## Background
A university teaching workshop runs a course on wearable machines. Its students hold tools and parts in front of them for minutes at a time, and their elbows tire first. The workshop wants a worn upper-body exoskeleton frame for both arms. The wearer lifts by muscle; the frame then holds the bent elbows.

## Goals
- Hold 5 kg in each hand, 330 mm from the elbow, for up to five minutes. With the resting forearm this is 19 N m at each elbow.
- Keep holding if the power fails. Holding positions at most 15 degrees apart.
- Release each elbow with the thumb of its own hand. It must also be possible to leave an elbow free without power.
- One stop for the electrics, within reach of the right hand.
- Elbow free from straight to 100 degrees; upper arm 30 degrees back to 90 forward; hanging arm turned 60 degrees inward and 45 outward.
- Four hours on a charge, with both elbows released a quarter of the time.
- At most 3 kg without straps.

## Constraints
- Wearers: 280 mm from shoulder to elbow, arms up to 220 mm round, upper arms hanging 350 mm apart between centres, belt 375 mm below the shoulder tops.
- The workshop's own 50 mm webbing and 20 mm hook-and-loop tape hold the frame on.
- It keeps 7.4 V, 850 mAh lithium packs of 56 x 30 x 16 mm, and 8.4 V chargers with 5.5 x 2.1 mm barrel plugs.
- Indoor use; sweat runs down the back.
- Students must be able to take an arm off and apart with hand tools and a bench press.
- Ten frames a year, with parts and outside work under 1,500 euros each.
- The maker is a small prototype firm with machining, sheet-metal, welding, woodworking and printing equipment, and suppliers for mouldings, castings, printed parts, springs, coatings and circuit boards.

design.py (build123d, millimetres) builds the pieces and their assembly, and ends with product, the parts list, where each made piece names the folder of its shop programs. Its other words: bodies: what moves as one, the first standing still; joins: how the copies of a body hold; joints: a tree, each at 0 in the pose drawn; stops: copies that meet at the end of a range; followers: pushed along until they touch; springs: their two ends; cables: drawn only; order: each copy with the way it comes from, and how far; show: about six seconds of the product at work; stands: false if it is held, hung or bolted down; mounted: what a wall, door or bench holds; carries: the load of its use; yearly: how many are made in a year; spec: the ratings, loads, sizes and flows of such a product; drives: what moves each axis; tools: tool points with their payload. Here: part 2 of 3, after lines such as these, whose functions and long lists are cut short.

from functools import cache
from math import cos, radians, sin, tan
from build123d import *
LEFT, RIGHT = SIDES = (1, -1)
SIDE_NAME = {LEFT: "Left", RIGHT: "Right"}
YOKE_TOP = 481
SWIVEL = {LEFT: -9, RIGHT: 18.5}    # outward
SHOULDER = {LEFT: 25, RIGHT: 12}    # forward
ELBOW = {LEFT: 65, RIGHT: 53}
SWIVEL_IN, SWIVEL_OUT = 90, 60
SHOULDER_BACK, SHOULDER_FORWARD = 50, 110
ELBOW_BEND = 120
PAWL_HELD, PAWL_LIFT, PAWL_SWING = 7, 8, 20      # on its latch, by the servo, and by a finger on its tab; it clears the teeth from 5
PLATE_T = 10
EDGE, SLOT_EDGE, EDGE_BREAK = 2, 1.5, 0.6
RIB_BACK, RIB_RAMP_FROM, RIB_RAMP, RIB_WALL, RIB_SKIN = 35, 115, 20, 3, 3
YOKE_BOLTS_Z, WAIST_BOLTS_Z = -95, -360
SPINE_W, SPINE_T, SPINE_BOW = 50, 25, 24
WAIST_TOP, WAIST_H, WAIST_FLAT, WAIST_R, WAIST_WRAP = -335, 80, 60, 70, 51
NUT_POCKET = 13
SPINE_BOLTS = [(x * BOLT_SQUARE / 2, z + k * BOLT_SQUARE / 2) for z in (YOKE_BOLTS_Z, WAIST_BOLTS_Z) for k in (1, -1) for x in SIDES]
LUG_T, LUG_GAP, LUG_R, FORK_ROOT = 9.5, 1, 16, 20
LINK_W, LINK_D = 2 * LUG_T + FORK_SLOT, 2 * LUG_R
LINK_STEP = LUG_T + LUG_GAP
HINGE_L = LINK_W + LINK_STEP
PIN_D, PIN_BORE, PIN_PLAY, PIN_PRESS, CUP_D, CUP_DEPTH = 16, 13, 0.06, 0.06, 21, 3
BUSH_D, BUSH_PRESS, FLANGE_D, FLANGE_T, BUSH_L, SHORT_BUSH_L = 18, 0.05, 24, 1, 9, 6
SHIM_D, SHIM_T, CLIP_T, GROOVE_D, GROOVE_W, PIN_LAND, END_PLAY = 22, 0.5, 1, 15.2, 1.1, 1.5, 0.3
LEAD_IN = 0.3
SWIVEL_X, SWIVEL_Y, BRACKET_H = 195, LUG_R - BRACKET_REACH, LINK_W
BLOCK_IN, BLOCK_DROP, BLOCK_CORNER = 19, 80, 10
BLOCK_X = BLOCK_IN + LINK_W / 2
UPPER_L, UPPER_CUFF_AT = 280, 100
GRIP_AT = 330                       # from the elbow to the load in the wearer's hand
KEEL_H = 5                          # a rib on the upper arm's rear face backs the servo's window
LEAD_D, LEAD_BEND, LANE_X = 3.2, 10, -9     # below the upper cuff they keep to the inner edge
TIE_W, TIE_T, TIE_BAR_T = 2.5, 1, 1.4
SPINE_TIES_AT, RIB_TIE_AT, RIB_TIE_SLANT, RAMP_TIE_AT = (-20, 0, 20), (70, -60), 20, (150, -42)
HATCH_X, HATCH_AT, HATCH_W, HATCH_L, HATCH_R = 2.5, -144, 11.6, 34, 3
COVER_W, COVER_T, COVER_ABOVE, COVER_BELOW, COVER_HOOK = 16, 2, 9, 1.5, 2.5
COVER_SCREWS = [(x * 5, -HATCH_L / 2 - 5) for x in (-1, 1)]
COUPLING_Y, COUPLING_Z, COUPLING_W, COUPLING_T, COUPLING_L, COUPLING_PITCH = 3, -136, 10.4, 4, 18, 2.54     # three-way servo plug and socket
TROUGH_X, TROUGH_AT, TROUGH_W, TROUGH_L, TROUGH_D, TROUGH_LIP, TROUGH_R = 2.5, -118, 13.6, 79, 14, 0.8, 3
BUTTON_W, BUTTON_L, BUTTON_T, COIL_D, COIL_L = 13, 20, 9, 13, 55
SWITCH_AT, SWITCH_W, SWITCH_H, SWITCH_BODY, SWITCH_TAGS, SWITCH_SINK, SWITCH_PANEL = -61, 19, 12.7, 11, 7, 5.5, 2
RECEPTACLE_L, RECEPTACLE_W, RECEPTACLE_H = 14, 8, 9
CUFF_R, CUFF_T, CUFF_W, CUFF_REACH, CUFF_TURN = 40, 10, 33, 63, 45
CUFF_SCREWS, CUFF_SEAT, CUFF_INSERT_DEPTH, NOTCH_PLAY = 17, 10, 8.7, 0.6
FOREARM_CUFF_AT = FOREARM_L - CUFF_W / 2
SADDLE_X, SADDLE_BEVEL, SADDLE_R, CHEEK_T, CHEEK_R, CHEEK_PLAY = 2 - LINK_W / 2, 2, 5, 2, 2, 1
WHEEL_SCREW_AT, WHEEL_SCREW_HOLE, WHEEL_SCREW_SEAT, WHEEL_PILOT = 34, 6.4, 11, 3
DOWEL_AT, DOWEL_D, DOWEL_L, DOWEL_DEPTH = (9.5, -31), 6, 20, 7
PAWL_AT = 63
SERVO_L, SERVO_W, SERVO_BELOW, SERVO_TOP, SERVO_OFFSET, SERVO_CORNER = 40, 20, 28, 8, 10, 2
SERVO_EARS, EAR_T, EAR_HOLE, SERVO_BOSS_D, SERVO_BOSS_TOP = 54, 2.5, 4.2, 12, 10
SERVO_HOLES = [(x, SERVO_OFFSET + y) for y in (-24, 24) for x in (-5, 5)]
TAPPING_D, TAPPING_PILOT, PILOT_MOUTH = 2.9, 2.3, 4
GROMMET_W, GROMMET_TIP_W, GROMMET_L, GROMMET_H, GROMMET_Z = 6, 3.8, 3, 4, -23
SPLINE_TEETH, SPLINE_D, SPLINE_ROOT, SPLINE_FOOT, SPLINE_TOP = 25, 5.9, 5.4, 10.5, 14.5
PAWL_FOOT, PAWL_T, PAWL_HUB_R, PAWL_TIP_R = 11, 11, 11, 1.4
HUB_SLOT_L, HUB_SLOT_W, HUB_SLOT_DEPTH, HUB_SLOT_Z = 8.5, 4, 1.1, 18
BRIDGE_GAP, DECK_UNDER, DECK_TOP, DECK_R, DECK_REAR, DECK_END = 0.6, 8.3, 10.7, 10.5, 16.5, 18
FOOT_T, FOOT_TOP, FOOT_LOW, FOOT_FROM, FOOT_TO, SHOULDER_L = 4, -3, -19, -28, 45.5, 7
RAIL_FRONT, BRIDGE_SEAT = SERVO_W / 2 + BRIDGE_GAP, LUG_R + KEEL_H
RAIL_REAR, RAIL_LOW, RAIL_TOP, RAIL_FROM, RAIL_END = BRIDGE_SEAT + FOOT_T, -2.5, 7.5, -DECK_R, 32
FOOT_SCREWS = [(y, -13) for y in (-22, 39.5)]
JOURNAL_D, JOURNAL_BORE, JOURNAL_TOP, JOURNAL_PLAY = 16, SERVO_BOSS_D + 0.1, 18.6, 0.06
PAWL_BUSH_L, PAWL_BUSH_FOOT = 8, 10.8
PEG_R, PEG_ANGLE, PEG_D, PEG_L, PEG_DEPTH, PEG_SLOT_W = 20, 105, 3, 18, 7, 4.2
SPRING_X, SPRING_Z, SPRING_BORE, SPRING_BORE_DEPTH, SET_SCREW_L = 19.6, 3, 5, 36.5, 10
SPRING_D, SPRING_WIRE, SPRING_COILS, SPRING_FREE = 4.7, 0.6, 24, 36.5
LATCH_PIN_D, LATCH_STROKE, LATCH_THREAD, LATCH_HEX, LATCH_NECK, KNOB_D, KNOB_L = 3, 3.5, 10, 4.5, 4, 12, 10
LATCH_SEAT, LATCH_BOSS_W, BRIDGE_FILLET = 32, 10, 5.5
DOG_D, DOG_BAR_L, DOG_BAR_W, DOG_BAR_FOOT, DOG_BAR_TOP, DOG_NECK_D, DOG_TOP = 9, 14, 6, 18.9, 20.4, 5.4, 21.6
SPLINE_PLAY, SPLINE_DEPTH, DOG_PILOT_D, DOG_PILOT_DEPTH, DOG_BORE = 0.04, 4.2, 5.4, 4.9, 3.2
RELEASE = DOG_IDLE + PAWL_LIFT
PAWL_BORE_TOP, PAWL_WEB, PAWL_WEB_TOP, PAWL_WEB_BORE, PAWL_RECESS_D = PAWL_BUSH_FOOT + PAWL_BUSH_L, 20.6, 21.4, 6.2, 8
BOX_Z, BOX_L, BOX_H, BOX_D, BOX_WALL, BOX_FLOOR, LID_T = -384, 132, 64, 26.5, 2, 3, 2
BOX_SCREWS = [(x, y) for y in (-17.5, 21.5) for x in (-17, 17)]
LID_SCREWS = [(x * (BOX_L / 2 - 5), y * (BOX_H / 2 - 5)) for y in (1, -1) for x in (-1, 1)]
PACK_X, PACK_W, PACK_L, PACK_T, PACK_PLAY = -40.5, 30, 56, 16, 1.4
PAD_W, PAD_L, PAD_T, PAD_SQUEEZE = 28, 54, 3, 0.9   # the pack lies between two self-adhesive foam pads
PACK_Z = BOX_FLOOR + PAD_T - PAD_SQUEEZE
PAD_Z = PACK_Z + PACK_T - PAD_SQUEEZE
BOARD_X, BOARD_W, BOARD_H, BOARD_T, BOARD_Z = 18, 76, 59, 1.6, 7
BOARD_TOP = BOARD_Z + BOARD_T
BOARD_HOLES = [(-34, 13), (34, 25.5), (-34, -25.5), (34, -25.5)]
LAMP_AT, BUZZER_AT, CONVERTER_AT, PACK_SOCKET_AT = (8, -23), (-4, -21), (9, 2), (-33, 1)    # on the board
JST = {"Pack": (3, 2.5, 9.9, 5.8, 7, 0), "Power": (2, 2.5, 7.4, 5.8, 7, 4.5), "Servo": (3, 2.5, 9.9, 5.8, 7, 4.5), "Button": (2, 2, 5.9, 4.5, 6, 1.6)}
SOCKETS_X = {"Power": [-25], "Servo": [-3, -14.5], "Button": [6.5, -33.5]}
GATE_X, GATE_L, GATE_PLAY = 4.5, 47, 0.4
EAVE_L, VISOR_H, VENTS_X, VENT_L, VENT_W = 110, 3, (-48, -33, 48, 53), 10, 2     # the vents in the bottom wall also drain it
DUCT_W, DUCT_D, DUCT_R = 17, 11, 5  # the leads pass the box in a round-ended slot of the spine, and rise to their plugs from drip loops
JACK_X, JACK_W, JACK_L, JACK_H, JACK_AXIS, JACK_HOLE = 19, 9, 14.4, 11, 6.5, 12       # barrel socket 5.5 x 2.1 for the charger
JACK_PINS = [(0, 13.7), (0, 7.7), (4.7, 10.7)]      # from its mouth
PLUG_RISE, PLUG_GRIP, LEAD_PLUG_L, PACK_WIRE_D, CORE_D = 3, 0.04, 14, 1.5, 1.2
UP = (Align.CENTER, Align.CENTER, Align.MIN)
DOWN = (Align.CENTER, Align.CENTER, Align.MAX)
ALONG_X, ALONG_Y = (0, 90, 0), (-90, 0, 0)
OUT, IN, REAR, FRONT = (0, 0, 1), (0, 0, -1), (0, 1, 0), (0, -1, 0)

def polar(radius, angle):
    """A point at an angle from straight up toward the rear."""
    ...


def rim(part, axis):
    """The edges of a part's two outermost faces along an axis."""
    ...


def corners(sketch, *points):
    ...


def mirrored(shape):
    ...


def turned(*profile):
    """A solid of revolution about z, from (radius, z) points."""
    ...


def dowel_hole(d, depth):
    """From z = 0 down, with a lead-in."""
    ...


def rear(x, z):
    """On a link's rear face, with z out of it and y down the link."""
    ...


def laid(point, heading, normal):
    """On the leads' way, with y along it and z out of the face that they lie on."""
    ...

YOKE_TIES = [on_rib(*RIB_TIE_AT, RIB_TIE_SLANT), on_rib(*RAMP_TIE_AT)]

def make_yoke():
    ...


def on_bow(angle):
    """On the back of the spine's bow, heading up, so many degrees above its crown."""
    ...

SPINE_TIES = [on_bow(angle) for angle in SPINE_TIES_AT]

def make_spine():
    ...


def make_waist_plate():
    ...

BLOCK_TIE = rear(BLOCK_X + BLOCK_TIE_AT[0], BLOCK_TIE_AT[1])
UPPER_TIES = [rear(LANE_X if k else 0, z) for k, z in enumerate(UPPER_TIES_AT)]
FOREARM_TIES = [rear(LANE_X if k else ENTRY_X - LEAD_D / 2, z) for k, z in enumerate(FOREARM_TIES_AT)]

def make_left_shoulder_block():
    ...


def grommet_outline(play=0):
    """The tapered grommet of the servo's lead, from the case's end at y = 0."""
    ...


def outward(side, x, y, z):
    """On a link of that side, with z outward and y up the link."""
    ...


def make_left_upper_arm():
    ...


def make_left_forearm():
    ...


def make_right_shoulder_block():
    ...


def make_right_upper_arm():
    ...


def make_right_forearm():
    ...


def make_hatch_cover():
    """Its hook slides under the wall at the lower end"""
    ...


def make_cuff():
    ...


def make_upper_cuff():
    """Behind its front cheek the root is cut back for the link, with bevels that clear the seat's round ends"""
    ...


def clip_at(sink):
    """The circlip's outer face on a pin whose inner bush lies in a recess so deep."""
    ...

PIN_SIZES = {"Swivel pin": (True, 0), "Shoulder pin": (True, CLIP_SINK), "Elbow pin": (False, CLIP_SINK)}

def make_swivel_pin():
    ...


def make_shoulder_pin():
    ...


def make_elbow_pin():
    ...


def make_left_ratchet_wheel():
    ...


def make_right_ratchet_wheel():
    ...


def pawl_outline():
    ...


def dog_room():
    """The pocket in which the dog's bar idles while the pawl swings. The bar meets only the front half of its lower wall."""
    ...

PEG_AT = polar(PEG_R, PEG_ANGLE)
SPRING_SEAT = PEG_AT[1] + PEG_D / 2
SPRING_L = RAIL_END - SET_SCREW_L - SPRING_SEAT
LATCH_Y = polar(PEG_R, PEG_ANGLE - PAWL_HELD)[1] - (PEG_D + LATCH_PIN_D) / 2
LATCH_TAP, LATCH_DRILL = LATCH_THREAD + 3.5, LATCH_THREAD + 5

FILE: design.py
@cache
def make_left_pawl():
    top = PAWL_FOOT + PAWL_T
    r = BUSH_D / 2
    with BuildPart() as part:
        extrude(Pos(0, 0, PAWL_FOOT) * pawl_outline(), PAWL_T, dir=(0, 0, 1))
        add(turned((0, PAWL_FOOT), (r + LEAD_IN, PAWL_FOOT), (r, PAWL_FOOT + LEAD_IN), (r, PAWL_BORE_TOP), (PAWL_WEB_BORE / 2, PAWL_BORE_TOP),
                   (PAWL_WEB_BORE / 2, PAWL_WEB_TOP), (PAWL_RECESS_D / 2, PAWL_WEB_TOP), (PAWL_RECESS_D / 2, top), (0, top)), mode=Mode.SUBTRACT)
        extrude(dog_room(), PAWL_WEB, dir=(0, 0, 1), mode=Mode.SUBTRACT)
        with Locations(Location((*PEG_AT, PAWL_FOOT), (180, 0, 0))):
            add(dowel_hole(PEG_D, PEG_DEPTH + 0.5), mode=Mode.SUBTRACT)
        with BuildSketch(Plane.YZ.offset(-PAWL_HUB_R)):
            with Locations((0, HUB_SLOT_Z)):
                SlotOverall(HUB_SLOT_L, HUB_SLOT_W)
        extrude(amount=HUB_SLOT_DEPTH, mode=Mode.SUBTRACT)
    return part.part


def deck_outline():
    with BuildSketch() as outline:
        Polygon((0, -DECK_R), (DECK_REAR, -DECK_R), (DECK_REAR, DECK_END), (RAIL_FRONT, DECK_END), (RAIL_FRONT, DECK_R), (0, DECK_R), align=None)
        fillet(corners(outline, (RAIL_FRONT, DECK_R)), BRIDGE_FILLET)
        Circle(DECK_R)
    return outline.sketch


def rail_outline(front):
    """The bridge's rail from so far forward, with the boss for the latch."""
    boss = RAIL_FROM + LATCH_BOSS_W
    with BuildSketch() as outline:
        Polygon((front, RAIL_FROM), (LATCH_SEAT, RAIL_FROM), (LATCH_SEAT, boss), (RAIL_REAR, boss), (RAIL_REAR, RAIL_END), (front, RAIL_END), align=None)
        fillet(corners(outline, (RAIL_REAR, boss)), BRIDGE_FILLET)
    return outline.sketch


def peg_slot():
    """Takes the pawl's peg through its whole swing, and two degrees more at the lower end and one at the upper."""
    low, high = (polar(PEG_R, PEG_ANGLE - turn)[1] for turn in (-2, PAWL_SWING + 1))
    with BuildSketch() as slot:
        with Locations((SPRING_X, (low + high) / 2)):
            SlotCenterToCenter(high - low, PEG_SLOT_W, rotation=90)
    return slot.sketch


PEG_FOOT = PAWL_FOOT + PEG_DEPTH - PEG_L
PEG_SLOT_FLOOR = PEG_FOOT - 0.5


@cache
def make_left_pawl_bridge():
    r, bore = (JOURNAL_D - JOURNAL_PLAY) / 2, JOURNAL_BORE / 2
    with BuildPart() as part:
        extrude(Pos(0, 0, RAIL_LOW) * rail_outline(RAIL_FRONT), RAIL_TOP - RAIL_LOW, dir=OUT)
        Box(2 * LUG_R, 2 * FOOT_TO, -RAIL_LOW, align=DOWN, mode=Mode.SUBTRACT)      # its ledge lies on the arm's outer face
        with BuildSketch(Plane.YZ.offset(BRIDGE_SEAT)):     # the foot
            Polygon((FOOT_FROM, FOOT_LOW), (FOOT_TO, FOOT_LOW), (FOOT_TO, FOOT_TOP), (RAIL_END, FOOT_TOP), (RAIL_END, 0), (RAIL_FROM, 0),
                    (RAIL_FROM, FOOT_TOP), (FOOT_FROM, FOOT_TOP), align=None)
        extrude(amount=FOOT_T)
        extrude(Pos(0, 0, RAIL_TOP) * deck_outline(), DECK_TOP - RAIL_TOP, dir=OUT)
        with Locations((RAIL_FRONT, 0, DECK_UNDER)):
            Box(SERVO_L, SERVO_L, DECK_UNDER, align=(Align.MAX, Align.CENTER, Align.MAX), mode=Mode.SUBTRACT)
        add(turned((0, DECK_TOP), (r, DECK_TOP), (r, JOURNAL_TOP - LEAD_IN), (r - LEAD_IN, JOURNAL_TOP), (0, JOURNAL_TOP)))
        add(turned((0, DECK_UNDER), (bore + LEAD_IN, DECK_UNDER), (bore, DECK_UNDER + LEAD_IN), (bore, JOURNAL_TOP), (0, JOURNAL_TOP)), mode=Mode.SUBTRACT)
        extrude(Pos(0, 0, PEG_SLOT_FLOOR) * peg_slot(), RAIL_TOP - PEG_SLOT_FLOOR, dir=OUT, mode=Mode.SUBTRACT)
        with Locations(Location((SPRING_X, RAIL_END, SPRING_Z), ALONG_Y)):      # the spring's bore, tapped M6
            Cylinder(SPRING_BORE / 2, SPRING_BORE_DEPTH, align=DOWN, mode=Mode.SUBTRACT)
            Cylinder(3, SET_SCREW_L + 2, align=DOWN, mode=Mode.SUBTRACT)
        with Locations(Location((LATCH_SEAT, LATCH_Y, SPRING_Z), ALONG_X)):     # tapped M6 for the latch
            Cylinder(2.5, LATCH_DRILL, align=DOWN, mode=Mode.SUBTRACT)
            Cylinder(3, LATCH_TAP, align=DOWN, mode=Mode.SUBTRACT)
        with Locations(*[Plane.YZ.offset(RAIL_REAR) * Pos(y, z) for y, z in FOOT_SCREWS]):
            CounterSinkHole(2.25, 4.6, FOOT_T, 90)
    return part.part


def make_right_pawl():
    return mirrored(make_left_pawl())


def make_right_pawl_bridge():
    return mirrored(make_left_pawl_bridge())


def spline_points(play=0):
    """The 25T spline of a standard servo."""
    return [polar(((SPLINE_ROOT if k % 2 else SPLINE_D) + play) / 2, -k * 180 / SPLINE_TEETH) for k in range(2 * SPLINE_TEETH)]


@cache
def make_servo_dog():
    r, bar, neck = DOG_D / 2, DOG_BAR_L / 2, DOG_NECK_D / 2
    with BuildPart() as part:
        add(turned((0, SPLINE_FOOT + DOG_PILOT_DEPTH), (DOG_PILOT_D / 2, SPLINE_FOOT + DOG_PILOT_DEPTH), (DOG_PILOT_D / 2, SPLINE_FOOT), (r - LEAD_IN, SPLINE_FOOT),
                   (r, SPLINE_FOOT + LEAD_IN), (r, DOG_BAR_FOOT), (bar, DOG_BAR_FOOT), (bar, DOG_BAR_TOP), (neck, DOG_BAR_TOP), (neck, DOG_TOP), (0, DOG_TOP)))
        Cylinder(DOG_BORE / 2, DOG_TOP, align=UP, mode=Mode.SUBTRACT)
        with Locations(*[(0, way * (DOG_BAR_W + DOG_BAR_L) / 2, JOURNAL_TOP) for way in (1, -1)]):
            Box(DOG_BAR_L, DOG_BAR_L, 5, align=UP, mode=Mode.SUBTRACT)
        with BuildSketch(Plane.XY.offset(SPLINE_FOOT)):
            Polygon(*spline_points(SPLINE_PLAY), align=None)
        extrude(amount=SPLINE_DEPTH, mode=Mode.SUBTRACT)
    return part.part


def make_pawl_spring():
    with BuildPart() as part:
        Cylinder(SPRING_D / 2, SPRING_L, align=UP)
        Cylinder(SPRING_D / 2 - SPRING_WIRE, SPRING_L, align=UP, mode=Mode.SUBTRACT)
    return part.part


# ---------------------------------------------------------------- control box

def make_control_box():
    with BuildPart() as part:
        with BuildSketch():
            RectangleRounded(BOX_L, BOX_H, 5)
        extrude(amount=BOX_D)
        with BuildSketch(Plane.XY.offset(BOX_FLOOR)):
            RectangleRounded(BOX_L - 2 * BOX_WALL, BOX_H - 2 * BOX_WALL, 3)
            with Locations(*LID_SCREWS):
                Circle(4.5, mode=Mode.SUBTRACT)
        extrude(amount=BOX_D, mode=Mode.SUBTRACT)
        with Locations((PACK_X, 0, BOX_FLOOR)):     # a fence round the pack
            Box(PACK_W + PACK_PLAY + 2 * BOX_WALL, BOX_H - BOX_WALL, 8, align=UP)
            Box(PACK_W + PACK_PLAY, PACK_L + PACK_PLAY, 8, align=UP, mode=Mode.SUBTRACT)
        with Locations(*[(BOARD_X + x, y, BOARD_Z) for x, y in BOARD_HOLES]):   # M3 heat-set inserts
            Cylinder(4, BOARD_Z - BOX_FLOOR, align=DOWN)
            Cylinder(2, BOARD_Z - 1.5, align=DOWN, mode=Mode.SUBTRACT)
        with Locations(*[(x, y, BOX_D) for x, y in LID_SCREWS]):    # M3 heat-set inserts
            Hole(2, 8)
        with Locations(*[(x, y, BOX_FLOOR) for x, y in BOX_SCREWS]):
            CounterSinkHole(1.7, 3.46, BOX_FLOOR, 90)
        with Locations((GATE_X, BOX_H / 2, BOARD_TOP - GATE_PLAY)):
            Box(GATE_L, 3 * BOX_WALL, BOX_D, align=UP, mode=Mode.SUBTRACT)
        with BuildSketch(Plane.XZ.offset(-BOX_H / 2)):      # the way in for the charger's plug, and the vents
            with Locations((BOARD_X + JACK_X, BOARD_TOP + JACK_AXIS)):
                Circle(JACK_HOLE / 2)
            with Locations(*[(x, BOX_D - 3 - VENT_L / 2) for x in VENTS_X]):
                SlotOverall(VENT_L, VENT_W, rotation=90)
        extrude(amount=BOX_WALL, mode=Mode.SUBTRACT)
        with Locations((0, -BOX_H / 2, BOX_D)):     # the eave
            Box(EAVE_L, BOX_WALL, LID_T + 1, align=(Align.CENTER, Align.MIN, Align.MIN))
    return part.part


def make_box_lid():
    with BuildPart() as part:
        with BuildSketch():
            RectangleRounded(BOX_L, BOX_H, 5)
        extrude(amount=LID_T)
        chamfer(part.edges().group_by(Axis.Z)[-1], EDGE_BREAK)
        with Locations((0, -BOX_H / 2)):    # it ends under the box's eave
            Box(EAVE_L + 0.6, 2 * BOX_WALL + 0.6, LID_T, align=UP, mode=Mode.SUBTRACT)
        with BuildSketch():     # a lip that locates it
            Rectangle(BOX_L - 2 * BOX_WALL - 0.6, BOX_H - 2 * BOX_WALL - 0.6)
            Rectangle(BOX_L - 2 * BOX_WALL - 3.8, BOX_H - 2 * BOX_WALL - 3.8, mode=Mode.SUBTRACT)
            with Locations(*LID_SCREWS):
                Rectangle(12, 12, mode=Mode.SUBTRACT)
        extrude(amount=-1.5)
        with Locations((GATE_X, BOX_H / 2, 0)):     # the tongue
            Box(GATE_L - 2 * GATE_PLAY, BOX_WALL, BOX_D - BOARD_TOP - JST["Servo"][3] - GATE_PLAY, align=(Align.CENTER, Align.MAX, Align.MAX))
        with BuildSketch():     # carries the upper pad
            with Locations((PACK_X, 0)):
                RectangleRounded(PAD_W, PAD_L, 3)
        extrude(amount=PAD_Z + PAD_T - BOX_D)
        with Locations(*[(x, y, LID_T) for x, y in LID_SCREWS]):
            Hole(1.7, LID_T)
        with Locations(*[(BOARD_X + x, y, LID_T) for x, y in (LAMP_AT, BUZZER_AT)]):     # holes over the lamp and the buzzer, each under a visor
            Cylinder(4, VISOR_H, align=UP)
            Box(8, 8, VISOR_H, align=(Align.CENTER, Align.MIN, Align.MIN), mode=Mode.SUBTRACT)
            Cylinder(2, 2 * VISOR_H, mode=Mode.SUBTRACT)
    return part.part


def make_pack_pad():
    with BuildPart() as part:
        with BuildSketch():
            RectangleRounded(PAD_W, PAD_L, 3)
        extrude(amount=PAD_T)
    return part.part


def make_control_board():
    with BuildPart() as part:
        with BuildSketch():
            Rectangle(BOARD_W, BOARD_H)
            with Locations(*BOARD_HOLES):
                Circle(1.6, mode=Mode.SUBTRACT)
            with Locations(*[(JACK_X - x, BOARD_H / 2 - y) for x, y in JACK_PINS]):
                Circle(0.8, mode=Mode.SUBTRACT)
        extrude(amount=BOARD_T)
    return part.part


# ---------------------------------------------------------------- bought parts

def make_servo_case():
    with BuildPart() as part:
        with BuildSketch(Plane.XY.offset(-SERVO_BELOW)):
            with Locations((0, SERVO_OFFSET)):
                RectangleRounded(SERVO_W, SERVO_L, SERVO_CORNER)
        extrude(amount=SERVO_BELOW + SERVO_TOP)
        chamfer(rim(part, Axis.Z), EDGE_BREAK)
        with BuildSketch():
            with Locations((0, SERVO_OFFSET)):
                RectangleRounded(SERVO_W - 1, SERVO_EARS, 1.5)
            with Locations(*SERVO_HOLES):
                Circle(EAR_HOLE / 2, mode=Mode.SUBTRACT)
            with Locations(*[(x, SERVO_OFFSET + way * SERVO_EARS / 2) for x, _ in SERVO_HOLES[:2] for way in (1, -1)]):     # each hole is slit to the ear's end
                Rectangle(1.5, EAR_HOLE, mode=Mode.SUBTRACT)
        extrude(amount=EAR_T)
        with BuildSketch(Plane.YZ):     # a gusset on each ear
            with Locations((SERVO_OFFSET, EAR_T)):
                Polygon((-SERVO_EARS / 2, 0), (SERVO_EARS / 2, 0), (SERVO_L / 2, 2), (-SERVO_L / 2, 2), align=None)
        extrude(amount=0.75, both=True)
        with BuildSketch(Plane.XY.offset(GROMMET_Z + GROMMET_H / 2), Plane.XY.offset(-2)):     # the seams of the case's three shells
            with Locations((0, SERVO_OFFSET)):
                Rectangle(SERVO_W + 1, SERVO_L + 1)
                RectangleRounded(SERVO_W - 0.6, SERVO_L - 0.6, SERVO_CORNER - 0.3, mode=Mode.SUBTRACT)
        extrude(amount=0.3, mode=Mode.SUBTRACT)
        extrude(Pos(0, SERVO_OFFSET - SERVO_L / 2, GROMMET_Z) * grommet_outline(), GROMMET_H / 2, both=True)
        with BuildSketch(Plane.XY.offset(SERVO_TOP)):   # output boss and gear cover
            Circle(SERVO_BOSS_D / 2)
            with Locations((0, 19)):
                RectangleRounded(16, 14, 2)
        extrude(amount=SERVO_BOSS_TOP - SERVO_TOP)
        with Locations((0, 0, SERVO_BOSS_TOP)):
            Hole(4.03, 8)
        with Locations((0, SERVO_OFFSET, -SERVO_BELOW)):    # the case screws' heads, each in its recess
            with GridLocations(SERVO_W - 5.5, SERVO_L - 5.5, 2, 2):
                Cylinder(1.7, 1, align=UP, mode=Mode.SUBTRACT)
                Cylinder(1.45, 1, align=UP)
                for turn in (0, 90):
                    Box(1.8, 0.4, 0.6, rotation=(0, 0, turn), align=UP, mode=Mode.SUBTRACT)
    return part.part


def make_servo_output():
    with BuildPart() as part:
        with Locations((0, 0, SPLINE_FOOT)):
            Cylinder(4, 8.4, align=DOWN)
        with BuildSketch(Plane.XY.offset(SPLINE_FOOT)):
            Polygon(*spline_points(), align=None)
        extrude(amount=SPLINE_TOP - SPLINE_FOOT)
        with Locations((0, 0, SPLINE_TOP)):
            Hole(1.5, 7)
    return part.part


def make_pawl_bush():
    bore, out = JOURNAL_D / 2, (BUSH_D + BUSH_PRESS) / 2
    return turned((bore, 0), (out, 0), (out, PAWL_BUSH_L - 0.5), (out - LEAD_IN, PAWL_BUSH_L), (bore, PAWL_BUSH_L))


def make_latch_body():
    """Its hexagon seats on z = 0."""
    with BuildPart() as part:
        with BuildSketch():
            RegularPolygon(4, 6, major_radius=False, rotation=30)
        extrude(amount=LATCH_HEX)
        add(turned((0, -LATCH_THREAD), (2.4, -LATCH_THREAD), (3, 0.6 - LATCH_THREAD), (3, LATCH_HEX + LATCH_NECK), (0, LATCH_HEX + LATCH_NECK)))
        Cylinder(LATCH_PIN_D / 2 + 0.02, 2 * LATCH_THREAD, mode=Mode.SUBTRACT)
    return part.part


def make_latch_pin():
    """Pin and knob, pulled back and turned into their rest."""
    skirt = LATCH_HEX + LATCH_STROKE + 0.2
    floor, top = LATCH_HEX + LATCH_NECK + LATCH_STROKE, skirt + KNOB_L
    r, knob = LATCH_PIN_D / 2, KNOB_D / 2
    return turned((0, -LATCH_THREAD), (r - LEAD_IN, -LATCH_THREAD), (r, LEAD_IN - LATCH_THREAD), (r, floor), (3.1, floor), (3.1, skirt), (4.2, skirt),
                  (4.2, top - 5), (knob, top - 3), (knob, top - 1), (knob - 2, top), (0, top))


def make_release_button():
    end = (BUTTON_L + COIL_L) / 2
    with BuildPart() as part:
        with BuildSketch(Plane.XZ.offset(-end)):
            with Locations((0, 2.5 + BUTTON_T / 2)):
                RectangleRounded(BUTTON_W, BUTTON_T, 0.8)
        extrude(amount=BUTTON_L)
        with BuildSketch(Plane.XZ.offset(BUTTON_L / 4 - end)):
            with Locations((0, 1.5)):
                SlotOverall(BUTTON_W, 3)
                SlotOverall(BUTTON_W - 2, 1, mode=Mode.SUBTRACT)
        extrude(amount=BUTTON_L / 2)
        with Locations((0, end - BUTTON_L / 2, 2.5 + BUTTON_T)):
            Cylinder(4, 1.5, align=UP)
        with BuildSketch(Plane.XZ.offset(BUTTON_L - end)):
            with Locations((0, COIL_D / 2)):
                Circle(COIL_D / 2)
                Circle(COIL_D / 2 - LEAD_D, mode=Mode.SUBTRACT)
        extrude(amount=COIL_L)
    return part.part


def make_battery_pack():
    with BuildPart() as part:
        Box(PACK_W, PACK_L, PACK_T, align=UP)
        fillet(part.edges().filter_by(Axis.Y), 2)
    return part.part


def switch_tags(grip=0):
    with BuildPart() as part:
        with Locations(*[(x * SWITCH_TAGS / 2, 0, -SWITCH_BODY) for x in (-1, 1)]):
            Box(0.8 - grip, 4.8 - grip, 6.1, align=DOWN)
    return part.part


def make_main_switch():
    with BuildPart() as part:
        Box(SWITCH_W, SWITCH_H, SWITCH_BODY, align=DOWN)
        Box(21, 15, 2, align=UP)
        with BuildSketch(Plane.XZ):
            Polygon((-8.3, 2), (8.3, 2), (8.3, 5.1), (0, 3.1), (-8.3, 3.1), align=None)
        extrude(amount=5, both=True)
        add(switch_tags())
    return part.part


def make_switch_receptacle():
    with BuildPart() as part:
        with Locations((0, 0, -SWITCH_BODY)):
            Box(RECEPTACLE_L, RECEPTACLE_W, RECEPTACLE_H, align=DOWN)
        add(switch_tags(PLUG_GRIP), mode=Mode.SUBTRACT)
    return part.part


def make_charge_socket():
    """Its mouth lies at y = 0, and it stands on z = 0."""
    with BuildPart() as part:
        Box(JACK_W, JACK_L, JACK_H, align=(Align.CENTER, Align.MIN, Align.MIN))
        with BuildSketch(Plane.XZ):
            with Locations((0, JACK_AXIS)):
                Circle(3.15)
                Circle(1, mode=Mode.SUBTRACT)
        extrude(amount=-9.5, mode=Mode.SUBTRACT)
    return part.part


def socket(kind):
    _, _, length, width, height, tail = JST[kind]
    with BuildPart() as part:
        Box(width, length, height, align=UP)
        with Locations((0, 0, 1.5)):
            Box(width - 1.4, length - 1.4, height, align=UP, mode=Mode.SUBTRACT)
            Box(width, 1.5, height, align=(Align.MAX, Align.CENTER, Align.MIN), mode=Mode.SUBTRACT)     # keyway
        if tail:    # over the bent pins
            Box(width / 2, length, tail, align=(Align.MIN, Align.CENTER, Align.MAX))
    return part.part


def plug(kind):
    _, _, length, width, height, _ = JST[kind]
    with BuildPart() as part:
        with Locations((0, 0, 1.5)):
            Box(width - 1.4 + PLUG_GRIP, length - 1.4 + PLUG_GRIP, height + PLUG_RISE - 1.5, align=UP)
            Box(width / 2, 1.4, height + PLUG_RISE - 1.5, align=(Align.MAX, Align.CENTER, Align.MIN))   # key
    return part.part


def lead_plug_section(grip=0):
    """A servo plug's section, keyed by two chamfers."""
    with BuildSketch(Plane.XY.offset(-COUPLING_L / 2)) as section:
        Rectangle(8 + grip, 2.6 + grip)
        chamfer(section.vertices().group_by(Axis.Y)[-1], 0.6)
    return section.sketch


def make_lead_socket():
    with BuildPart() as part:
        Box(COUPLING_W, COUPLING_T, COUPLING_L, align=DOWN)
        extrude(lead_plug_section(), COUPLING_L, dir=(0, 0, -1), mode=Mode.SUBTRACT)
    return part.part


def make_lead_plug():
    with BuildPart() as part:
        extrude(lead_plug_section(PLUG_GRIP), LEAD_PLUG_L, dir=(0, 0, -1))
    return part.part


def cable_tie(leads):
    """As it lies round its bar and so many leads."""
    with BuildPart() as part:
        with BuildSketch(Plane.XZ):
            with Locations((0, (LEAD_D - TIE_BAR_T) / 2)):
                RectangleRounded(leads * LEAD_D + 2 * TIE_T, TIE_BAR_T + LEAD_D + 2 * TIE_T, TIE_T)
                Rectangle(leads * LEAD_D, TIE_BAR_T + LEAD_D, mode=Mode.SUBTRACT)
        extrude(amount=TIE_W / 2, both=True)
        with Locations((0, 0, LEAD_D)):
            Box(4.5, 4.5, 3.5, align=UP)
    return part.part


def flanged_bush(length):
    """The flange stands on z = 0."""
    bore, out, end = PIN_D / 2, (BUSH_D + BUSH_PRESS) / 2, FLANGE_T - length
    return turned((bore, end), (out - LEAD_IN, end), (out, end + 0.5), (out, 0), (FLANGE_D / 2, 0), (FLANGE_D / 2, FLANGE_T),
                  (bore + LEAD_IN, FLANGE_T), (bore, FLANGE_T - LEAD_IN))

def make_circlip():
    """DIN 471 for a shaft of 16, as it sits in its groove."""
    eyes = [polar(GROOVE_D / 2 + 1.9, way * 13) for way in (1, -1)]
    with BuildPart() as part:
        with BuildSketch():
            with Locations((0, -0.5)):
                Circle(GROOVE_D / 2 + 1.7)
            with Locations(*eyes):
                Circle(1.75)
                Circle(0.85, mode=Mode.SUBTRACT)
            Circle(GROOVE_D / 2, mode=Mode.SUBTRACT)
            Rectangle(1.2, PIN_D, align=(Align.CENTER, Align.MIN), mode=Mode.SUBTRACT)
        extrude(amount=CLIP_T)
    return part.part


def dowel(d, length):
    return turned((0, 0), (0.4 * d, 0), (d / 2, 0.1 * d), (d / 2, length - 0.1 * d), (0.4 * d, length), (0, length))


def screw(d, length, head, key):
    """A screw with its head's outline as (radius, z) points, and a hexagon socket."""
    top = head[-1][1]
    with BuildPart() as part:
        add(turned((0, -length), (0.38 * d, -length), (d / 2, 0.12 * d - length), *head, (0, top)))
        with BuildSketch(Plane.XY.offset(top)):
            RegularPolygon(key / 2, 6, major_radius=False)
        extrude(amount=-0.4 * d, mode=Mode.SUBTRACT)
    return part.part


def cap_screw(d, length):
    r, key = {3: (2.75, 2.5), 4: (3.5, 3), 6: (5, 5)}[d]
    return screw(d, length, [(d / 2, 0), (r, 0), (r, 0.9 * d), (0.9 * r, d)], key)


def countersunk_screw(d, length):
    return screw(d, length, [(d / 2, -0.62 * d), (1.12 * d, 0)], {3: 2, 4: 2.5, 5: 3}[d])


def button_screw(length):
    return screw(3, length, [(1.5, 0), (2.85, 0), (2.85, 0.25), (2.6, 0.66), (1.3, 1.65)], 2)


def set_screw():
    return screw(6, SET_SCREW_L, [(3, 0)], 3)


def tapping_screw(length):
    r = TAPPING_D / 2
    with BuildPart() as part:
        add(turned((0, -length), (0.3, -length), (r, 2.3 - length), (r, 0), (2.75, 0), (2.75, 1.4), (1.8, 2.4), (0, 2.4)))
        with Locations(*[Location((0, 0, 2.4), (0, 0, turn)) for turn in (0, 90)]):     # cross recess
            Box(2.9, 0.6, 1.3, align=DOWN, mode=Mode.SUBTRACT)
    return part.part


def ring(bore, outside, low, high):
    return turned((bore / 2, low), (outside / 2, low), (outside / 2, high), (bore / 2, high))


def lock_nut():
    with BuildPart() as part:
        with BuildSketch():
            RegularPolygon(4, 6, major_radius=False)
        extrude(amount=4.7)
        add(turned((0, 4.7), (3.75, 4.7), (3.2, 6.2), (0, 6.2)))
        Cylinder(2.5, 7, align=UP, mode=Mode.SUBTRACT)
    return part.part


# ---------------------------------------------------------------- places

FRAME = Pos(0, 0, YOKE_TOP)
BOX = FRAME * Plane((0, PLATE_T + SPINE_T, BOX_Z), x_dir=(1, 0, 0), z_dir=REAR).location
BOARD = BOX * Pos(BOARD_X, 0, BOARD_Z)
BLOCK = {s: FRAME * Pos(s * SWIVEL_X, SWIVEL_Y, 0) * Rot(0, 0, s * SWIVEL[s]) for s in SIDES}
UPPER = {s: BLOCK[s] * Pos(s * (BLOCK_X + LINK_STEP), 0, -BLOCK_DROP) * Rot(-SHOULDER[s], 0, 0) for s in SIDES}
FOREARM = {s: UPPER[s] * Pos(s * LINK_STEP, 0, -UPPER_L) * Rot(-ELBOW[s], 0, 0) for s in SIDES}


def sided(side, place):
    """A place on the leads' way, given for the left side."""
    plane = Plane(place)
    origin, x_dir, z_dir = ((side * v.X, v.Y, v.Z) for v in (plane.origin, plane.x_dir, plane.z_dir))
    return Plane(origin, x_dir=x_dir, z_dir=z_dir).location


def in_gate(kind, x):
    """A socket on its side, with its mouth flush with the box's bottom."""
    _, _, _, width, height, _ = JST[kind]
    return BOARD * Plane((x, BOX_H / 2 - height, BOARD_T + width / 2), x_dir=IN, z_dir=REAR).location


# Each hinge, from the outer face of its pin's lug, with y away from that lug's link: swivel, shoulder, elbow
HINGES = {s: [BLOCK[s] * Plane((0, 0, LINK_STEP), x_dir=(0, s, 0), z_dir=(0, 0, 1)).location,
              UPPER[s] * outward(s, LINK_W / 2, 0, 0), FOREARM[s] * outward(s, LINK_W / 2, 0, 0)] for s in SIDES}
SINKS = [sizes[-1] for sizes in PIN_SIZES.values()]
OUTER_BUSHES = {s: [hinge * Pos(0, 0, -LINK_STEP) for hinge in HINGES[s]] for s in SIDES}
INNER_BUSHES = {s: [hinge * Pos(0, 0, sink - HINGE_L) * Rot(180, 0, 0) for hinge, sink in zip(HINGES[s], SINKS)] for s in SIDES}
CLIPS = [hinge * Pos(0, 0, clip_at(sink)) for s in SIDES for hinge, sink in zip(HINGES[s], SINKS)]
SERVO = {s: UPPER[s] * outward(s, LINK_W / 2, 0, PAWL_AT - UPPER_L) for s in SIDES}
SPRING = {s: SERVO[s] * Location((s * SPRING_X, SPRING_SEAT, SPRING_Z), ALONG_Y) for s in SIDES}
FOOT_HOLES = [UPPER[s] * rear(s * (LINK_W / 2 + z), PAWL_AT - UPPER_L + y) * Pos(0, 0, KEEL_H) for s in SIDES for y, z in FOOT_SCREWS]
LATCH = {s: SERVO[s] * Location((s * LATCH_SEAT, LATCH_Y, SPRING_Z), (0, s * 90, 0)) for s in SIDES}
UPPER_CUFFS, CUFFS = ([link[s] * Pos(0, 0, -at) * Rot(0, 90 - s * 90, 0) for s in SIDES] for link, at in ((UPPER, UPPER_CUFF_AT), (FOREARM, FOREARM_CUFF_AT)))
UPPER_CUFF_HOLES, CUFF_HOLES = ([place * Plane.YZ.location * spot for place in places for spot in GridLocations(CUFF_SCREWS, CUFF_SCREWS, 2, 2)]
                                for places in (UPPER_CUFFS, CUFFS))
COUPLINGS = [UPPER[s] * Pos(s * HATCH_X, COUPLING_Y, COUPLING_Z) for s in SIDES]
COVERS = [UPPER[s] * rear(s * HATCH_X, HATCH_AT) for s in SIDES]
WIDE_TIES = [link * sided(s, place) for s in SIDES for link, place in ((FRAME, YOKE_TIES[0]), (FRAME, YOKE_TIES[1]), (BLOCK[s], BLOCK_TIE), (UPPER[s], UPPER_TIES[0]))]
NARROW_TIES = [link * sided(s, place) for s in SIDES for link, places in ((UPPER[s], UPPER_TIES[1:]), (FOREARM[s], FOREARM_TIES[:1])) for place in places]
BUTTON_TIES = [FOREARM[s] * sided(s, place) for s in SIDES for place in FOREARM_TIES[1:]]
WHEEL_SCREWS = [FOREARM[s] * outward(-s, LINK_W / 2 - WHEEL_SCREW_SEAT, 0, -WHEEL_SCREW_AT) for s in SIDES]
BUTTONS = [FOREARM[s] * rear(s * TROUGH_X, TROUGH_AT) * Location((0, 0, -TROUGH_D), (0, 0, 180)) for s in SIDES]
SWITCH = FOREARM[LEFT] * rear(0, SWITCH_AT) * Location((0, 0, -SWITCH_SINK), (0, 0, 90))
PLUGS = {"Pack": [BOARD * Pos(*PACK_SOCKET_AT, BOARD_T)], **{kind: [in_gate(kind, x) for x in spots] for kind, spots in SOCKETS_X.items()}}

if __name__ == "__main__":
    assembly = Compound(children=[
        FRAME * make_spine(),  # Spine-1
        FRAME * make_yoke(),  # Yoke-1
        FRAME * Pos(0, 0, WAIST_TOP) * make_waist_plate(),  # Waist plate-1
        *[FRAME * Plane.XZ.location * Pos(x, z, -0.1) * countersunk_screw(5, 30) for x, z in SPINE_BOLTS],  # Spine screw
        *[FRAME * Location((x, PLATE_T + SPINE_T - NUT_POCKET, z), ALONG_Y) * lock_nut() for x, z in SPINE_BOLTS],  # Spine nut
        BLOCK[LEFT] * make_left_shoulder_block(),  # Left shoulder block-1
        BLOCK[RIGHT] * make_right_shoulder_block(),  # Right shoulder block-1
        UPPER[LEFT] * make_left_upper_arm(),  # Left upper arm-1
        UPPER[RIGHT] * make_right_upper_arm(),  # Right upper arm-1
        FOREARM[LEFT] * make_left_forearm(),  # Left forearm-1
        FOREARM[RIGHT] * make_right_forearm(),  # Right forearm-1
        *[place * flanged_bush(BUSH_L) for s in SIDES for place in OUTER_BUSHES[s] + INNER_BUSHES[s][:1]],  # Flanged bush
        *[place * flanged_bush(SHORT_BUSH_L) for s in SIDES for place in INNER_BUSHES[s][1:]],  # Short bush
        *[HINGES[s][0] * make_swivel_pin() for s in SIDES],  # Swivel pin
        *[HINGES[s][1] * make_shoulder_pin() for s in SIDES],  # Shoulder pin
        *[HINGES[s][2] * make_elbow_pin() for s in SIDES],  # Elbow pin
        *[place * Pos(0, 0, CLIP_T) * ring(PIN_D, SHIM_D, 0, SHIM_T) for place in CLIPS],  # Pin shim
        *[place * make_circlip() for place in CLIPS],  # Circlip
        *[place * make_upper_cuff() for place in UPPER_CUFFS],  # Upper cuff
        *[place * Pos(0, 0, SADDLE_X) * ring(4, 5, -8, 0) for place in UPPER_CUFF_HOLES],  # Upper cuff insert
        *[place * Pos(0, 0, CUFF_SEAT) * cap_screw(4, 30) for place in UPPER_CUFF_HOLES],  # Upper cuff screw
        *[place * make_cuff() for place in CUFFS],  # Cuff
        *[place * ring(4, 5, -8, 0) for place in CUFF_HOLES],  # Cuff insert
        *[place * Pos(0, 0, CUFF_SEAT) * cap_screw(4, 16) for place in CUFF_HOLES],  # Cuff screw
        HINGES[LEFT][2] * make_left_ratchet_wheel(),  # Left ratchet wheel-1
        HINGES[RIGHT][2] * make_right_ratchet_wheel(),  # Right ratchet wheel-1
        *[FOREARM[s] * outward(s, LINK_W / 2 + DOWEL_DEPTH - DOWEL_L, *DOWEL_AT) * dowel(DOWEL_D, DOWEL_L) for s in SIDES],  # Wheel dowel
        *[place * ring(6.4, 12, 0, 1.6) for place in WHEEL_SCREWS],  # Wheel washer
        *[place * Pos(0, 0, 1.6) * cap_screw(6, 30) for place in WHEEL_SCREWS],  # Wheel screw
        *[SERVO[s] * make_servo_case() for s in SIDES],  # Servo case
        *[SERVO[s] * make_servo_output() for s in SIDES],  # Servo output
        *[SERVO[s] * Pos(x, y, EAR_T) * tapping_screw(13) for s in SIDES for x, y in SERVO_HOLES],  # Servo screw
        SERVO[LEFT] * make_left_pawl_bridge(),  # Left pawl bridge-1
        SERVO[RIGHT] * make_right_pawl_bridge(),  # Right pawl bridge-1
        *[place * ring(4, 5, -8, 0) for place in FOOT_HOLES],  # Bridge insert
        *[place * Pos(0, 0, FOOT_T - 0.1) * countersunk_screw(4, 12) for place in FOOT_HOLES],  # Bridge screw
        SERVO[LEFT] * make_left_pawl(),  # Left pawl-1
        SERVO[RIGHT] * make_right_pawl(),  # Right pawl-1
        *[SERVO[s] * Pos(0, 0, PAWL_BUSH_FOOT) * make_pawl_bush() for s in SIDES],  # Pawl bush
        *[SERVO[s] * Pos(s * PEG_AT[0], PEG_AT[1], PEG_FOOT) * dowel(PEG_D, PEG_L) for s in SIDES],  # Pawl peg
        *[SPRING[s] * make_pawl_spring() for s in SIDES],  # Pawl spring
        *[SPRING[s] * Pos(0, 0, SPRING_L + SET_SCREW_L) * set_screw() for s in SIDES],  # Spring screw
        *[LATCH[s] * make_latch_body() for s in SIDES],  # Latch body
        *[LATCH[s] * make_latch_pin() for s in SIDES],  # Latch pin
        *[SERVO[s] * make_servo_dog() for s in SIDES],  # Servo dog
        *[SERVO[s] * Pos(0, 0, DOG_TOP) * ring(3.2, 7, 0, 0.5) for s in SIDES],  # Dog washer
        *[SERVO[s] * Pos(0, 0, DOG_TOP + 0.5) * button_screw(12) for s in SIDES],  # Dog screw
        *[place * make_lead_socket() for place in COUPLINGS],  # Lead socket
        *[place * make_lead_plug() for place in COUPLINGS],  # Lead plug
        *[place * make_hatch_cover() for place in COVERS],  # Hatch cover
        *[place * Pos(x, y, COVER_T) * tapping_screw(9.5) for place in COVERS for x, y in COVER_SCREWS],  # Cover screw
        *[FRAME * place * cable_tie(5) for place in SPINE_TIES],  # Spine tie
        *[place * cable_tie(3) for place in WIDE_TIES],  # Shoulder tie
        *[place * cable_tie(2) for place in NARROW_TIES],  # Cable tie
        *[place * cable_tie(1) for place in BUTTON_TIES],  # Button tie
        *[place * make_release_button() for place in BUTTONS],  # Release button
        SWITCH * make_main_switch(),  # Main switch-1
        SWITCH * make_switch_receptacle(),  # Switch receptacle-1
        BOX * make_control_box(),  # Control box-1
        *[BOX * Pos(x, y) * ring(3, 4, -6, 0) for x, y in BOX_SCREWS],  # Box insert
        *[BOX * Pos(x, y, BOX_FLOOR - 0.1) * countersunk_screw(3, 8) for x, y in BOX_SCREWS],  # Box screw
        BOARD * make_control_board(),  # Control board-1
        *[BOARD * Pos(x, y) * ring(3, 4, -4, 0) for x, y in BOARD_HOLES],  # Board insert
        *[BOARD * Pos(x, y, BOARD_T) * button_screw(6) for x, y in BOARD_HOLES],  # Board screw
        BOARD * Location((JACK_X, BOARD_H / 2, BOARD_T), (0, 0, 180)) * make_charge_socket(),  # Charge socket-1
        *[place * socket("Pack") for place in PLUGS["Pack"]],  # Pack socket
        *[place * socket("Power") for place in PLUGS["Power"]],  # Power socket
        *[place * socket("Servo") for place in PLUGS["Servo"]],  # Servo socket
        *[place * socket("Button") for place in PLUGS["Button"]],  # Button socket
        *[place * plug("Pack") for place in PLUGS["Pack"]],  # Pack plug
        *[place * plug("Power") for place in PLUGS["Power"]],  # Power plug
        *[place * plug("Servo") for place in PLUGS["Servo"]],  # Servo plug
        *[place * plug("Button") for place in PLUGS["Button"]],  # Button plug
        BOX * Pos(PACK_X, 0, PACK_Z) * make_battery_pack(),  # Battery pack-1
        *[BOX * Pos(PACK_X, 0, z) * make_pack_pad() for z in (PAD_Z, BOX_FLOOR)],  # Pack pad
        BOX * Pos(0, 0, BOX_D) * make_box_lid(),  # Box lid-1
        *[BOX * Pos(x, y, BOX_D) * ring(3, 4, -6, 0) for x, y in LID_SCREWS],  # Lid insert
        *[BOX * Pos(x, y, BOX_D + LID_T) * button_screw(8) for x, y in LID_SCREWS],  # Lid screw
    ])


# ---------------------------------------------------------------- the product

def at(place, *point):
    return [round(v, 3) for v in (place * Pos(*(point or (0, 0, 0)))).position]


def way(place, *direction):
    return [round(v, 6) for v in ((place * Pos(*direction)).position - place.position).normalized()]


def of(side, piece, each=1):
    """One arm's copies of a piece that both arms have."""
    first = 0 if side == LEFT else each
    return [f"{piece}-{first + k + 1}" for k in range(each)]


def every(piece, count):
    return [f"{piece}-{k + 1}" for k in range(count)]


def handed(side, piece):
    return f"{SIDE_NAME[side]} {piece}-1"


def named(side, name):
    return f"{SIDE_NAME[side].lower()} {name}"


def put(copies, place, direction, travel):
    return {"put": copies if isinstance(copies, list) else [copies], "from": way(place, *direction), "travel": travel}


bodies, joins, joints, stops, followers, springs, drives, tools, arm_order = {"frame": []}, [], [], [], [], [], [], [], []


def bushes_of(side):
    """The outer and the inner bush of each hinge."""
    *outer, last = of(side, "Flanged bush", 4)
    return list(zip(outer, [last, *of(side, "Short bush", 2)]))


def bush_steps(side, hinge):
    outer, inner = bushes_of(side)[hinge]
    return [put(outer, HINGES[side][hinge], OUT, 15), put(inner, HINGES[side][hinge], IN, 15)]


for s in SIDES:
    block, upper, lower, wheel, pawl, bridge = (handed(s, n) for n in ("shoulder block", "upper arm", "forearm", "ratchet wheel", "pawl", "pawl bridge"))
    case, output, dog, peg, spring, spring_screw, wheel_dowel, button, lead_socket, lead_plug, cover = (of(s, n)[0] for n in (
        "Servo case", "Servo output", "Servo dog", "Pawl peg", "Pawl spring", "Spring screw", "Wheel dowel", "Release button", "Lead socket", "Lead plug", "Hatch cover"))
    pins = list(zip([of(s, name)[0] for name in PIN_SIZES], of(s, "Pin shim", 3), of(s, "Circlip", 3)))
    pawl_bush, latch_body, latch_pin = (of(s, n)[0] for n in ("Pawl bush", "Latch body", "Latch pin"))
    bushes, cuffs = bushes_of(s), of(s, "Upper cuff") + of(s, "Cuff")
    cuff_inserts, cuff_screws = (of(s, f"Upper cuff {n}", 4) + of(s, f"Cuff {n}", 4) for n in ("insert", "screw"))
    servo_screws, bridge_inserts, bridge_screws, cover_screws = of(s, "Servo screw", 4), of(s, "Bridge insert", 2), of(s, "Bridge screw", 2), of(s, "Cover screw", 2)
    ties = of(s, "Shoulder tie", 4) + of(s, "Cable tie", 4) + of(s, "Button tie", 2)
    switch = ["Main switch-1", "Switch receptacle-1"] if s == LEFT else []
    B, U, F, P, D, L = (named(s, n) for n in ("block", "upper arm", "forearm", "pawl", "dog", "latch"))
    swivel, shoulder, elbow, servo = (named(s, n) for n in ("swivel", "shoulder", "elbow", "servo"))

    bodies[B] = [block, *pins[0], *bushes[1], ties[2]]
    bodies[U] = [upper, *pins[1], *bushes[2], cuffs[0], *cuff_inserts[:4], *cuff_screws[:4], case, *servo_screws, bridge, *bridge_inserts, *bridge_screws,
                 spring, spring_screw, latch_body, lead_socket, lead_plug, cover, *cover_screws, *ties[3:7]]
    bodies[F] = [lower, *pins[2], cuffs[1], *cuff_inserts[4:], *cuff_screws[4:], wheel, wheel_dowel, *of(s, "Wheel washer"), *of(s, "Wheel screw"),
                 button, *switch, *ties[7:]]
    bodies[P] = [pawl, pawl_bush, peg]
    bodies[L] = [latch_pin]
    bodies[D] = [output, dog, *of(s, "Dog washer"), *of(s, "Dog screw")]

    joins += [[bush, link, "press"] for pair, link in zip(bushes, ("Yoke-1", block, upper)) for bush in pair]
    for (hinge_pin, _, clip), link in zip(pins, (block, upper, lower)):
        joins += [[hinge_pin, link, "press"], [clip, hinge_pin, "snap"]]
    joins += [[wheel_dowel, wheel, "press"], [peg, pawl, "press"], [pawl_bush, pawl, "press"]]
    # All inserts are knurled and melted into the nylon, not pressed cold
    joins += [[insert, cuffs[k // 4], "press"] for k, insert in enumerate(cuff_inserts)] + [[insert, upper, "press"] for insert in bridge_inserts]
    joins += [[button, lower, "snap"], [lead_socket, upper, "snap"], [lead_plug, lead_socket, "press"]]
    joins += [[tie, link, "tie"] for tie, link in zip(ties, 2 * ["Yoke-1"] + [block] + 4 * [upper] + 3 * [lower])]

    across = way(BLOCK[s], 1, 0, 0)
    forward = [-v for v in across]
    ranges = {swivel: [-SWIVEL_IN - SWIVEL[s], SWIVEL_OUT - SWIVEL[s]],
              shoulder: [-SHOULDER_BACK - SHOULDER[s], SHOULDER_FORWARD - SHOULDER[s]],
              elbow: [-ELBOW[s], ELBOW_BEND - ELBOW[s]]}
    joints += [
        # The swivel is free. It has its whole range with the arm hanging; a raised arm meets the other one first.
        {"name": swivel, "type": "hinge", "on": "frame", "moves": B, "at": at(BLOCK[s]), "axis": [0, 0, s], "range": ranges[swivel],
         "after": {shoulder: -SHOULDER[s], elbow: -ELBOW[s]}},
        # The shoulder is free: the wearer's upper arm holds it through its cuff, not his hand
        {"name": shoulder, "type": "hinge", "on": B, "moves": U, "at": at(UPPER[s]), "axis": forward, "range": ranges[shoulder], "holds_by": "hand"},
        # The pawl holds the elbow against straightening only, in steps of one tooth, and not while it is lifted
        {"name": elbow, "type": "hinge", "on": U, "moves": F, "at": at(FOREARM[s]), "axis": forward, "range": ranges[elbow], "holds_by": [pawl, wheel]},
        {"name": P, "type": "hinge", "on": U, "moves": P, "at": at(SERVO[s], 0, 0, PAWL_FOOT + 2), "axis": across, "range": [-1, PAWL_SWING]},
        {"name": servo, "type": "hinge", "on": U, "moves": D, "at": at(SERVO[s], 0, 0, SERVO_TOP), "axis": across, "range": [0, RELEASE]},
        # A quarter turn takes the knob out of its rest; its own spring then shoots the pin as soon as the pawl is lifted.
        {"name": L, "type": "slide", "on": U, "moves": L, "at": at(LATCH[s]), "axis": way(LATCH[s], *IN), "range": [0, LATCH_STROKE],
         "after": {servo: RELEASE}, "holds_by": [latch_body, latch_pin]},
    ]
    stops += [{"joint": joint, "at": end, "between": pair}
              for joint, pair in ((swivel, [block, "Yoke-1"]), (shoulder, [upper, block]), (elbow, [lower, upper])) for end in ranges[joint]]
    followers.append({"joint": P, "between": [pawl, wheel, dog], "toward": -1})
    springs.append({"copy": spring, "from": [P, at(SPRING[s])], "to": [U, at(SPRING[s], 0, 0, SPRING_L)]})
    # Lifting asks 0.28 N m with the bush's friction, and holding 0.22. A pawl under the rated load would ask over 5 N m, so it stays in until the wearer takes the load.
    drives.append({"joint": servo, "by": [case, output], "rated": 0.3, "peak": 0.9, "speed": 350, "brake": False})
    tools.append({"on": cuffs[1], "at": at(FOREARM[s], -s * CUFF_REACH, 0, -GRIP_AT), "payload_kg": 5})

    def cuff_steps(k, link):
        name, side_in = named(s, ("upper cuff", "forearm cuff")[k]), (s, 0, 0)
        return [{"group": name, "steps": [{"put": [cuffs[k]]}, put(cuff_inserts[4 * k:4 * k + 4], link, side_in, 12)]},
                put("@" + name, link, (-s, 0, 0), 30), put(cuff_screws[4 * k:4 * k + 4], link, side_in, 25)]

    def pin_steps(k):
        return [put(copy, HINGES[s][k], direction, travel) for copy, direction, travel in zip(pins[k], (OUT, IN, IN), (50, 10, 10))]

    def pair_steps(name, first, second, place, direction, travel):
        return {"group": named(s, name), "steps": [{"put": [first]}, put(second, place, direction, travel)]}

    switch_steps = [pair_steps("switch", *switch, SWITCH, IN, 10), put("@" + named(s, "switch"), SWITCH, OUT, 30)] if switch else []
    arm_order += [
        {"group": B, "steps": [{"put": [block]}, *bush_steps(s, 1)]},
        put("@" + B, BLOCK[s], (s, 0, 0), 45), *pin_steps(0),
        {"group": U, "steps": [{"put": [upper]}, *bush_steps(s, 2), put(bridge_inserts, UPPER[s], REAR, 15), *cuff_steps(0, UPPER[s]),
                               # The servo lies loose until the bridge, screwed down, has centred it by its boss.
                               put([case, output], SERVO[s], OUT, 35), put(bridge, SERVO[s], OUT, 25), put(bridge_screws, UPPER[s], REAR, 20),
                               put(servo_screws, SERVO[s], OUT, 25), put([latch_body, latch_pin], LATCH[s], OUT, 15),
                               pair_steps("coupling", lead_socket, lead_plug, UPPER[s], IN, 15), put("@" + named(s, "coupling"), UPPER[s], REAR, 20),
                               {"put": [cover], "path": [[(COVER_HOOK + 0.3) * v for v in way(UPPER[s], *OUT)], [10 * v for v in way(UPPER[s], *REAR)]]},
                               put(cover_screws, UPPER[s], REAR, 15)]},
        put("@" + U, UPPER[s], IN, 45), *pin_steps(1),
        {"group": F, "steps": [{"put": [lower]}, *switch_steps, put(button, FOREARM[s], REAR, 20), *cuff_steps(1, FOREARM[s])]},
        put("@" + F, FOREARM[s], IN, 45), *pin_steps(2),
        pair_steps("wheel with dowel", wheel, wheel_dowel, SERVO[s], IN, 10), put("@" + named(s, "wheel with dowel"), SERVO[s], OUT, 20),
        put(of(s, "Wheel washer"), SERVO[s], IN, 15), put(of(s, "Wheel screw"), SERVO[s], IN, 40),
        put(dog, SERVO[s], OUT, 12), pair_steps("pawl with peg", pawl, [pawl_bush, peg], SERVO[s], IN, 10), put("@" + named(s, "pawl with peg"), SERVO[s], OUT, 22),
        put(of(s, "Dog washer"), SERVO[s], OUT, 5), put(of(s, "Dog screw"), SERVO[s], OUT, 15),
        put(spring, SPRING[s], OUT, 38), put(spring_screw, SPRING[s], OUT, 15),
    ]

sockets, plugs = ([copy for kind, places in PLUGS.items() for copy in every(f"{kind} {name}", len(places))] for name in ("socket", "plug"))
box_inserts = every("Lid insert", 4) + every("Board insert", 4)
joins += [[copy, "Control board-1", "solder"] for copy in [*sockets, "Charge socket-1"]] + [[a, b, "press"] for a, b in zip(plugs, sockets)]
joins += [[copy, "Spine-1", "press"] for copy in every("Box insert", 4)] + [[copy, "Control box-1", "press"] for copy in box_inserts]
joins += [[copy, "Spine-1", "tie"] for copy in every("Spine tie", 3)]
joins += [["Main switch-1", "Left forearm-1", "snap"], ["Switch receptacle-1", "Main switch-1", "press"]]
joins += [["Pack pad-1", "Box lid-1", "glue"], ["Pack pad-2", "Control box-1", "glue"]]

order = [
    {"put": ["Spine-1"]},
    put(every("Spine nut", 8) + every("Box insert", 4), FRAME, REAR, 15),
    {"group": "yoke", "steps": [{"put": ["Yoke-1"]}, *bush_steps(LEFT, 0), *bush_steps(RIGHT, 0)]},
    put("@yoke", FRAME, FRONT, 30), put(every("Spine screw", 8)[:4], FRAME, FRONT, 40),
    put("Waist plate-1", FRAME, FRONT, 30), put(every("Spine screw", 8)[4:], FRAME, FRONT, 40),
    *arm_order,
    # The leads are laid into the spine's duct before the box covers it.
    {"group": "box", "steps": [{"put": ["Control box-1"]}, put(box_inserts, BOX, OUT, 25)]},
    put("@box", BOX, OUT, 30), put(every("Box screw", 4), BOX, OUT, 35),
    {"group": "board", "steps": [{"put": ["Control board-1"]}, put([*sockets, "Charge socket-1"], BOX, OUT, 10)]},
    put("@board", BOX, OUT, 30), put(every("Board screw", 4), BOX, OUT, 30),
    put("Pack pad-2", BOX, OUT, 30), put("Battery pack-1", BOX, OUT, 30), put(plugs[0], BOX, OUT, 25),
    {"group": "lid", "steps": [{"put": ["Box lid-1"]}, put("Pack pad-1", BOX, IN, 12)]},
    put("@lid", BOX, OUT, 20), put(every("Lid screw", 4), BOX, OUT, 12),
    put(plugs[1:], FRAME, IN, 12),
    {"put": every("Spine tie", 3) + every("Shoulder tie", 8) + every("Cable tie", 8) + every("Button tie", 4), "in_place": "tied"},
]


def through(body, place, side, *stations):
    """Points of a lead on one body, each with its direction, given for the left side."""
    return [[body, at(place, side * x, y, z), way(place, side * u, v, w)] for (x, y, z), (u, v, w) in stations]


def along(lane, *places):
    """Stations of a lead that lies in its lane at those places."""
    return [(at(place, lane, 0, LEAD_D / 2), way(place, 0, 1, 0)) for place in places]


def lane_of(kind, kinds):
    return ((len(kinds) - 1) / 2 - kinds.index(kind)) * LEAD_D


def loop_crown(x, z, radius, bend):
    """The middle of a loop behind a hinge at z."""
    behind, below = polar(radius, 90 + bend / 2)
    return laid((x, behind, z + below), (0, below, -behind), (0, behind, below))


LEADS = {LEFT: ["Servo", "Power", "Button"], RIGHT: ["Servo", "Button"]}


def up_the_spine(s, kind):
    """From its plug down round a drip loop, up the duct and over the bow. There the power lead crosses over the servos' leads to the left."""
    number = SIDES.index(s)
    x, y, z = at(FRAME.inverse() * PLUGS[kind][number], 0, 0, JST[kind][4] + PLUG_RISE)
    low = (2 - sorted(sum(SOCKETS_X.values(), [])).index(SOCKETS_X[kind][number])) * LEAD_D
    high = (-LEADS[s].index(kind) if s == LEFT else 1 + LEADS[s].index(kind)) * LEAD_D
    duct, hop = PLATE_T + SPINE_T - DUCT_D + LEAD_D / 2 + 0.3, Pos(0, 0, LEAD_D * (kind == "Power"))
    first, second = SPINE_TIES_AT[:2]
    under_plug, under_duct = Vector(x, y, z - LEAD_BEND), Vector(-low, duct, z - LEAD_BEND)
    across = (under_duct - under_plug).normalized() * LEAD_BEND
    duct_mouth = laid((0, PLATE_T + SPINE_T, WAIST_TOP - DUCT_R / 2), (0, 0.3, 1), REAR)
    return through("frame", FRAME, 1, ((x, y, z), IN), (under_plug + across, across), (under_duct - across, across), ((-low, duct, z), OUT),
                   ((-low, duct, BOX_Z), OUT), *along(low, duct_mouth, SPINE_TIES[0], on_bow(first + 5) * hop),
                   *along(high, on_bow(second - 5) * hop, *SPINE_TIES[1:], laid((0, RIB_BACK, YOKE_BOLTS_Z - 13), OUT, REAR)))
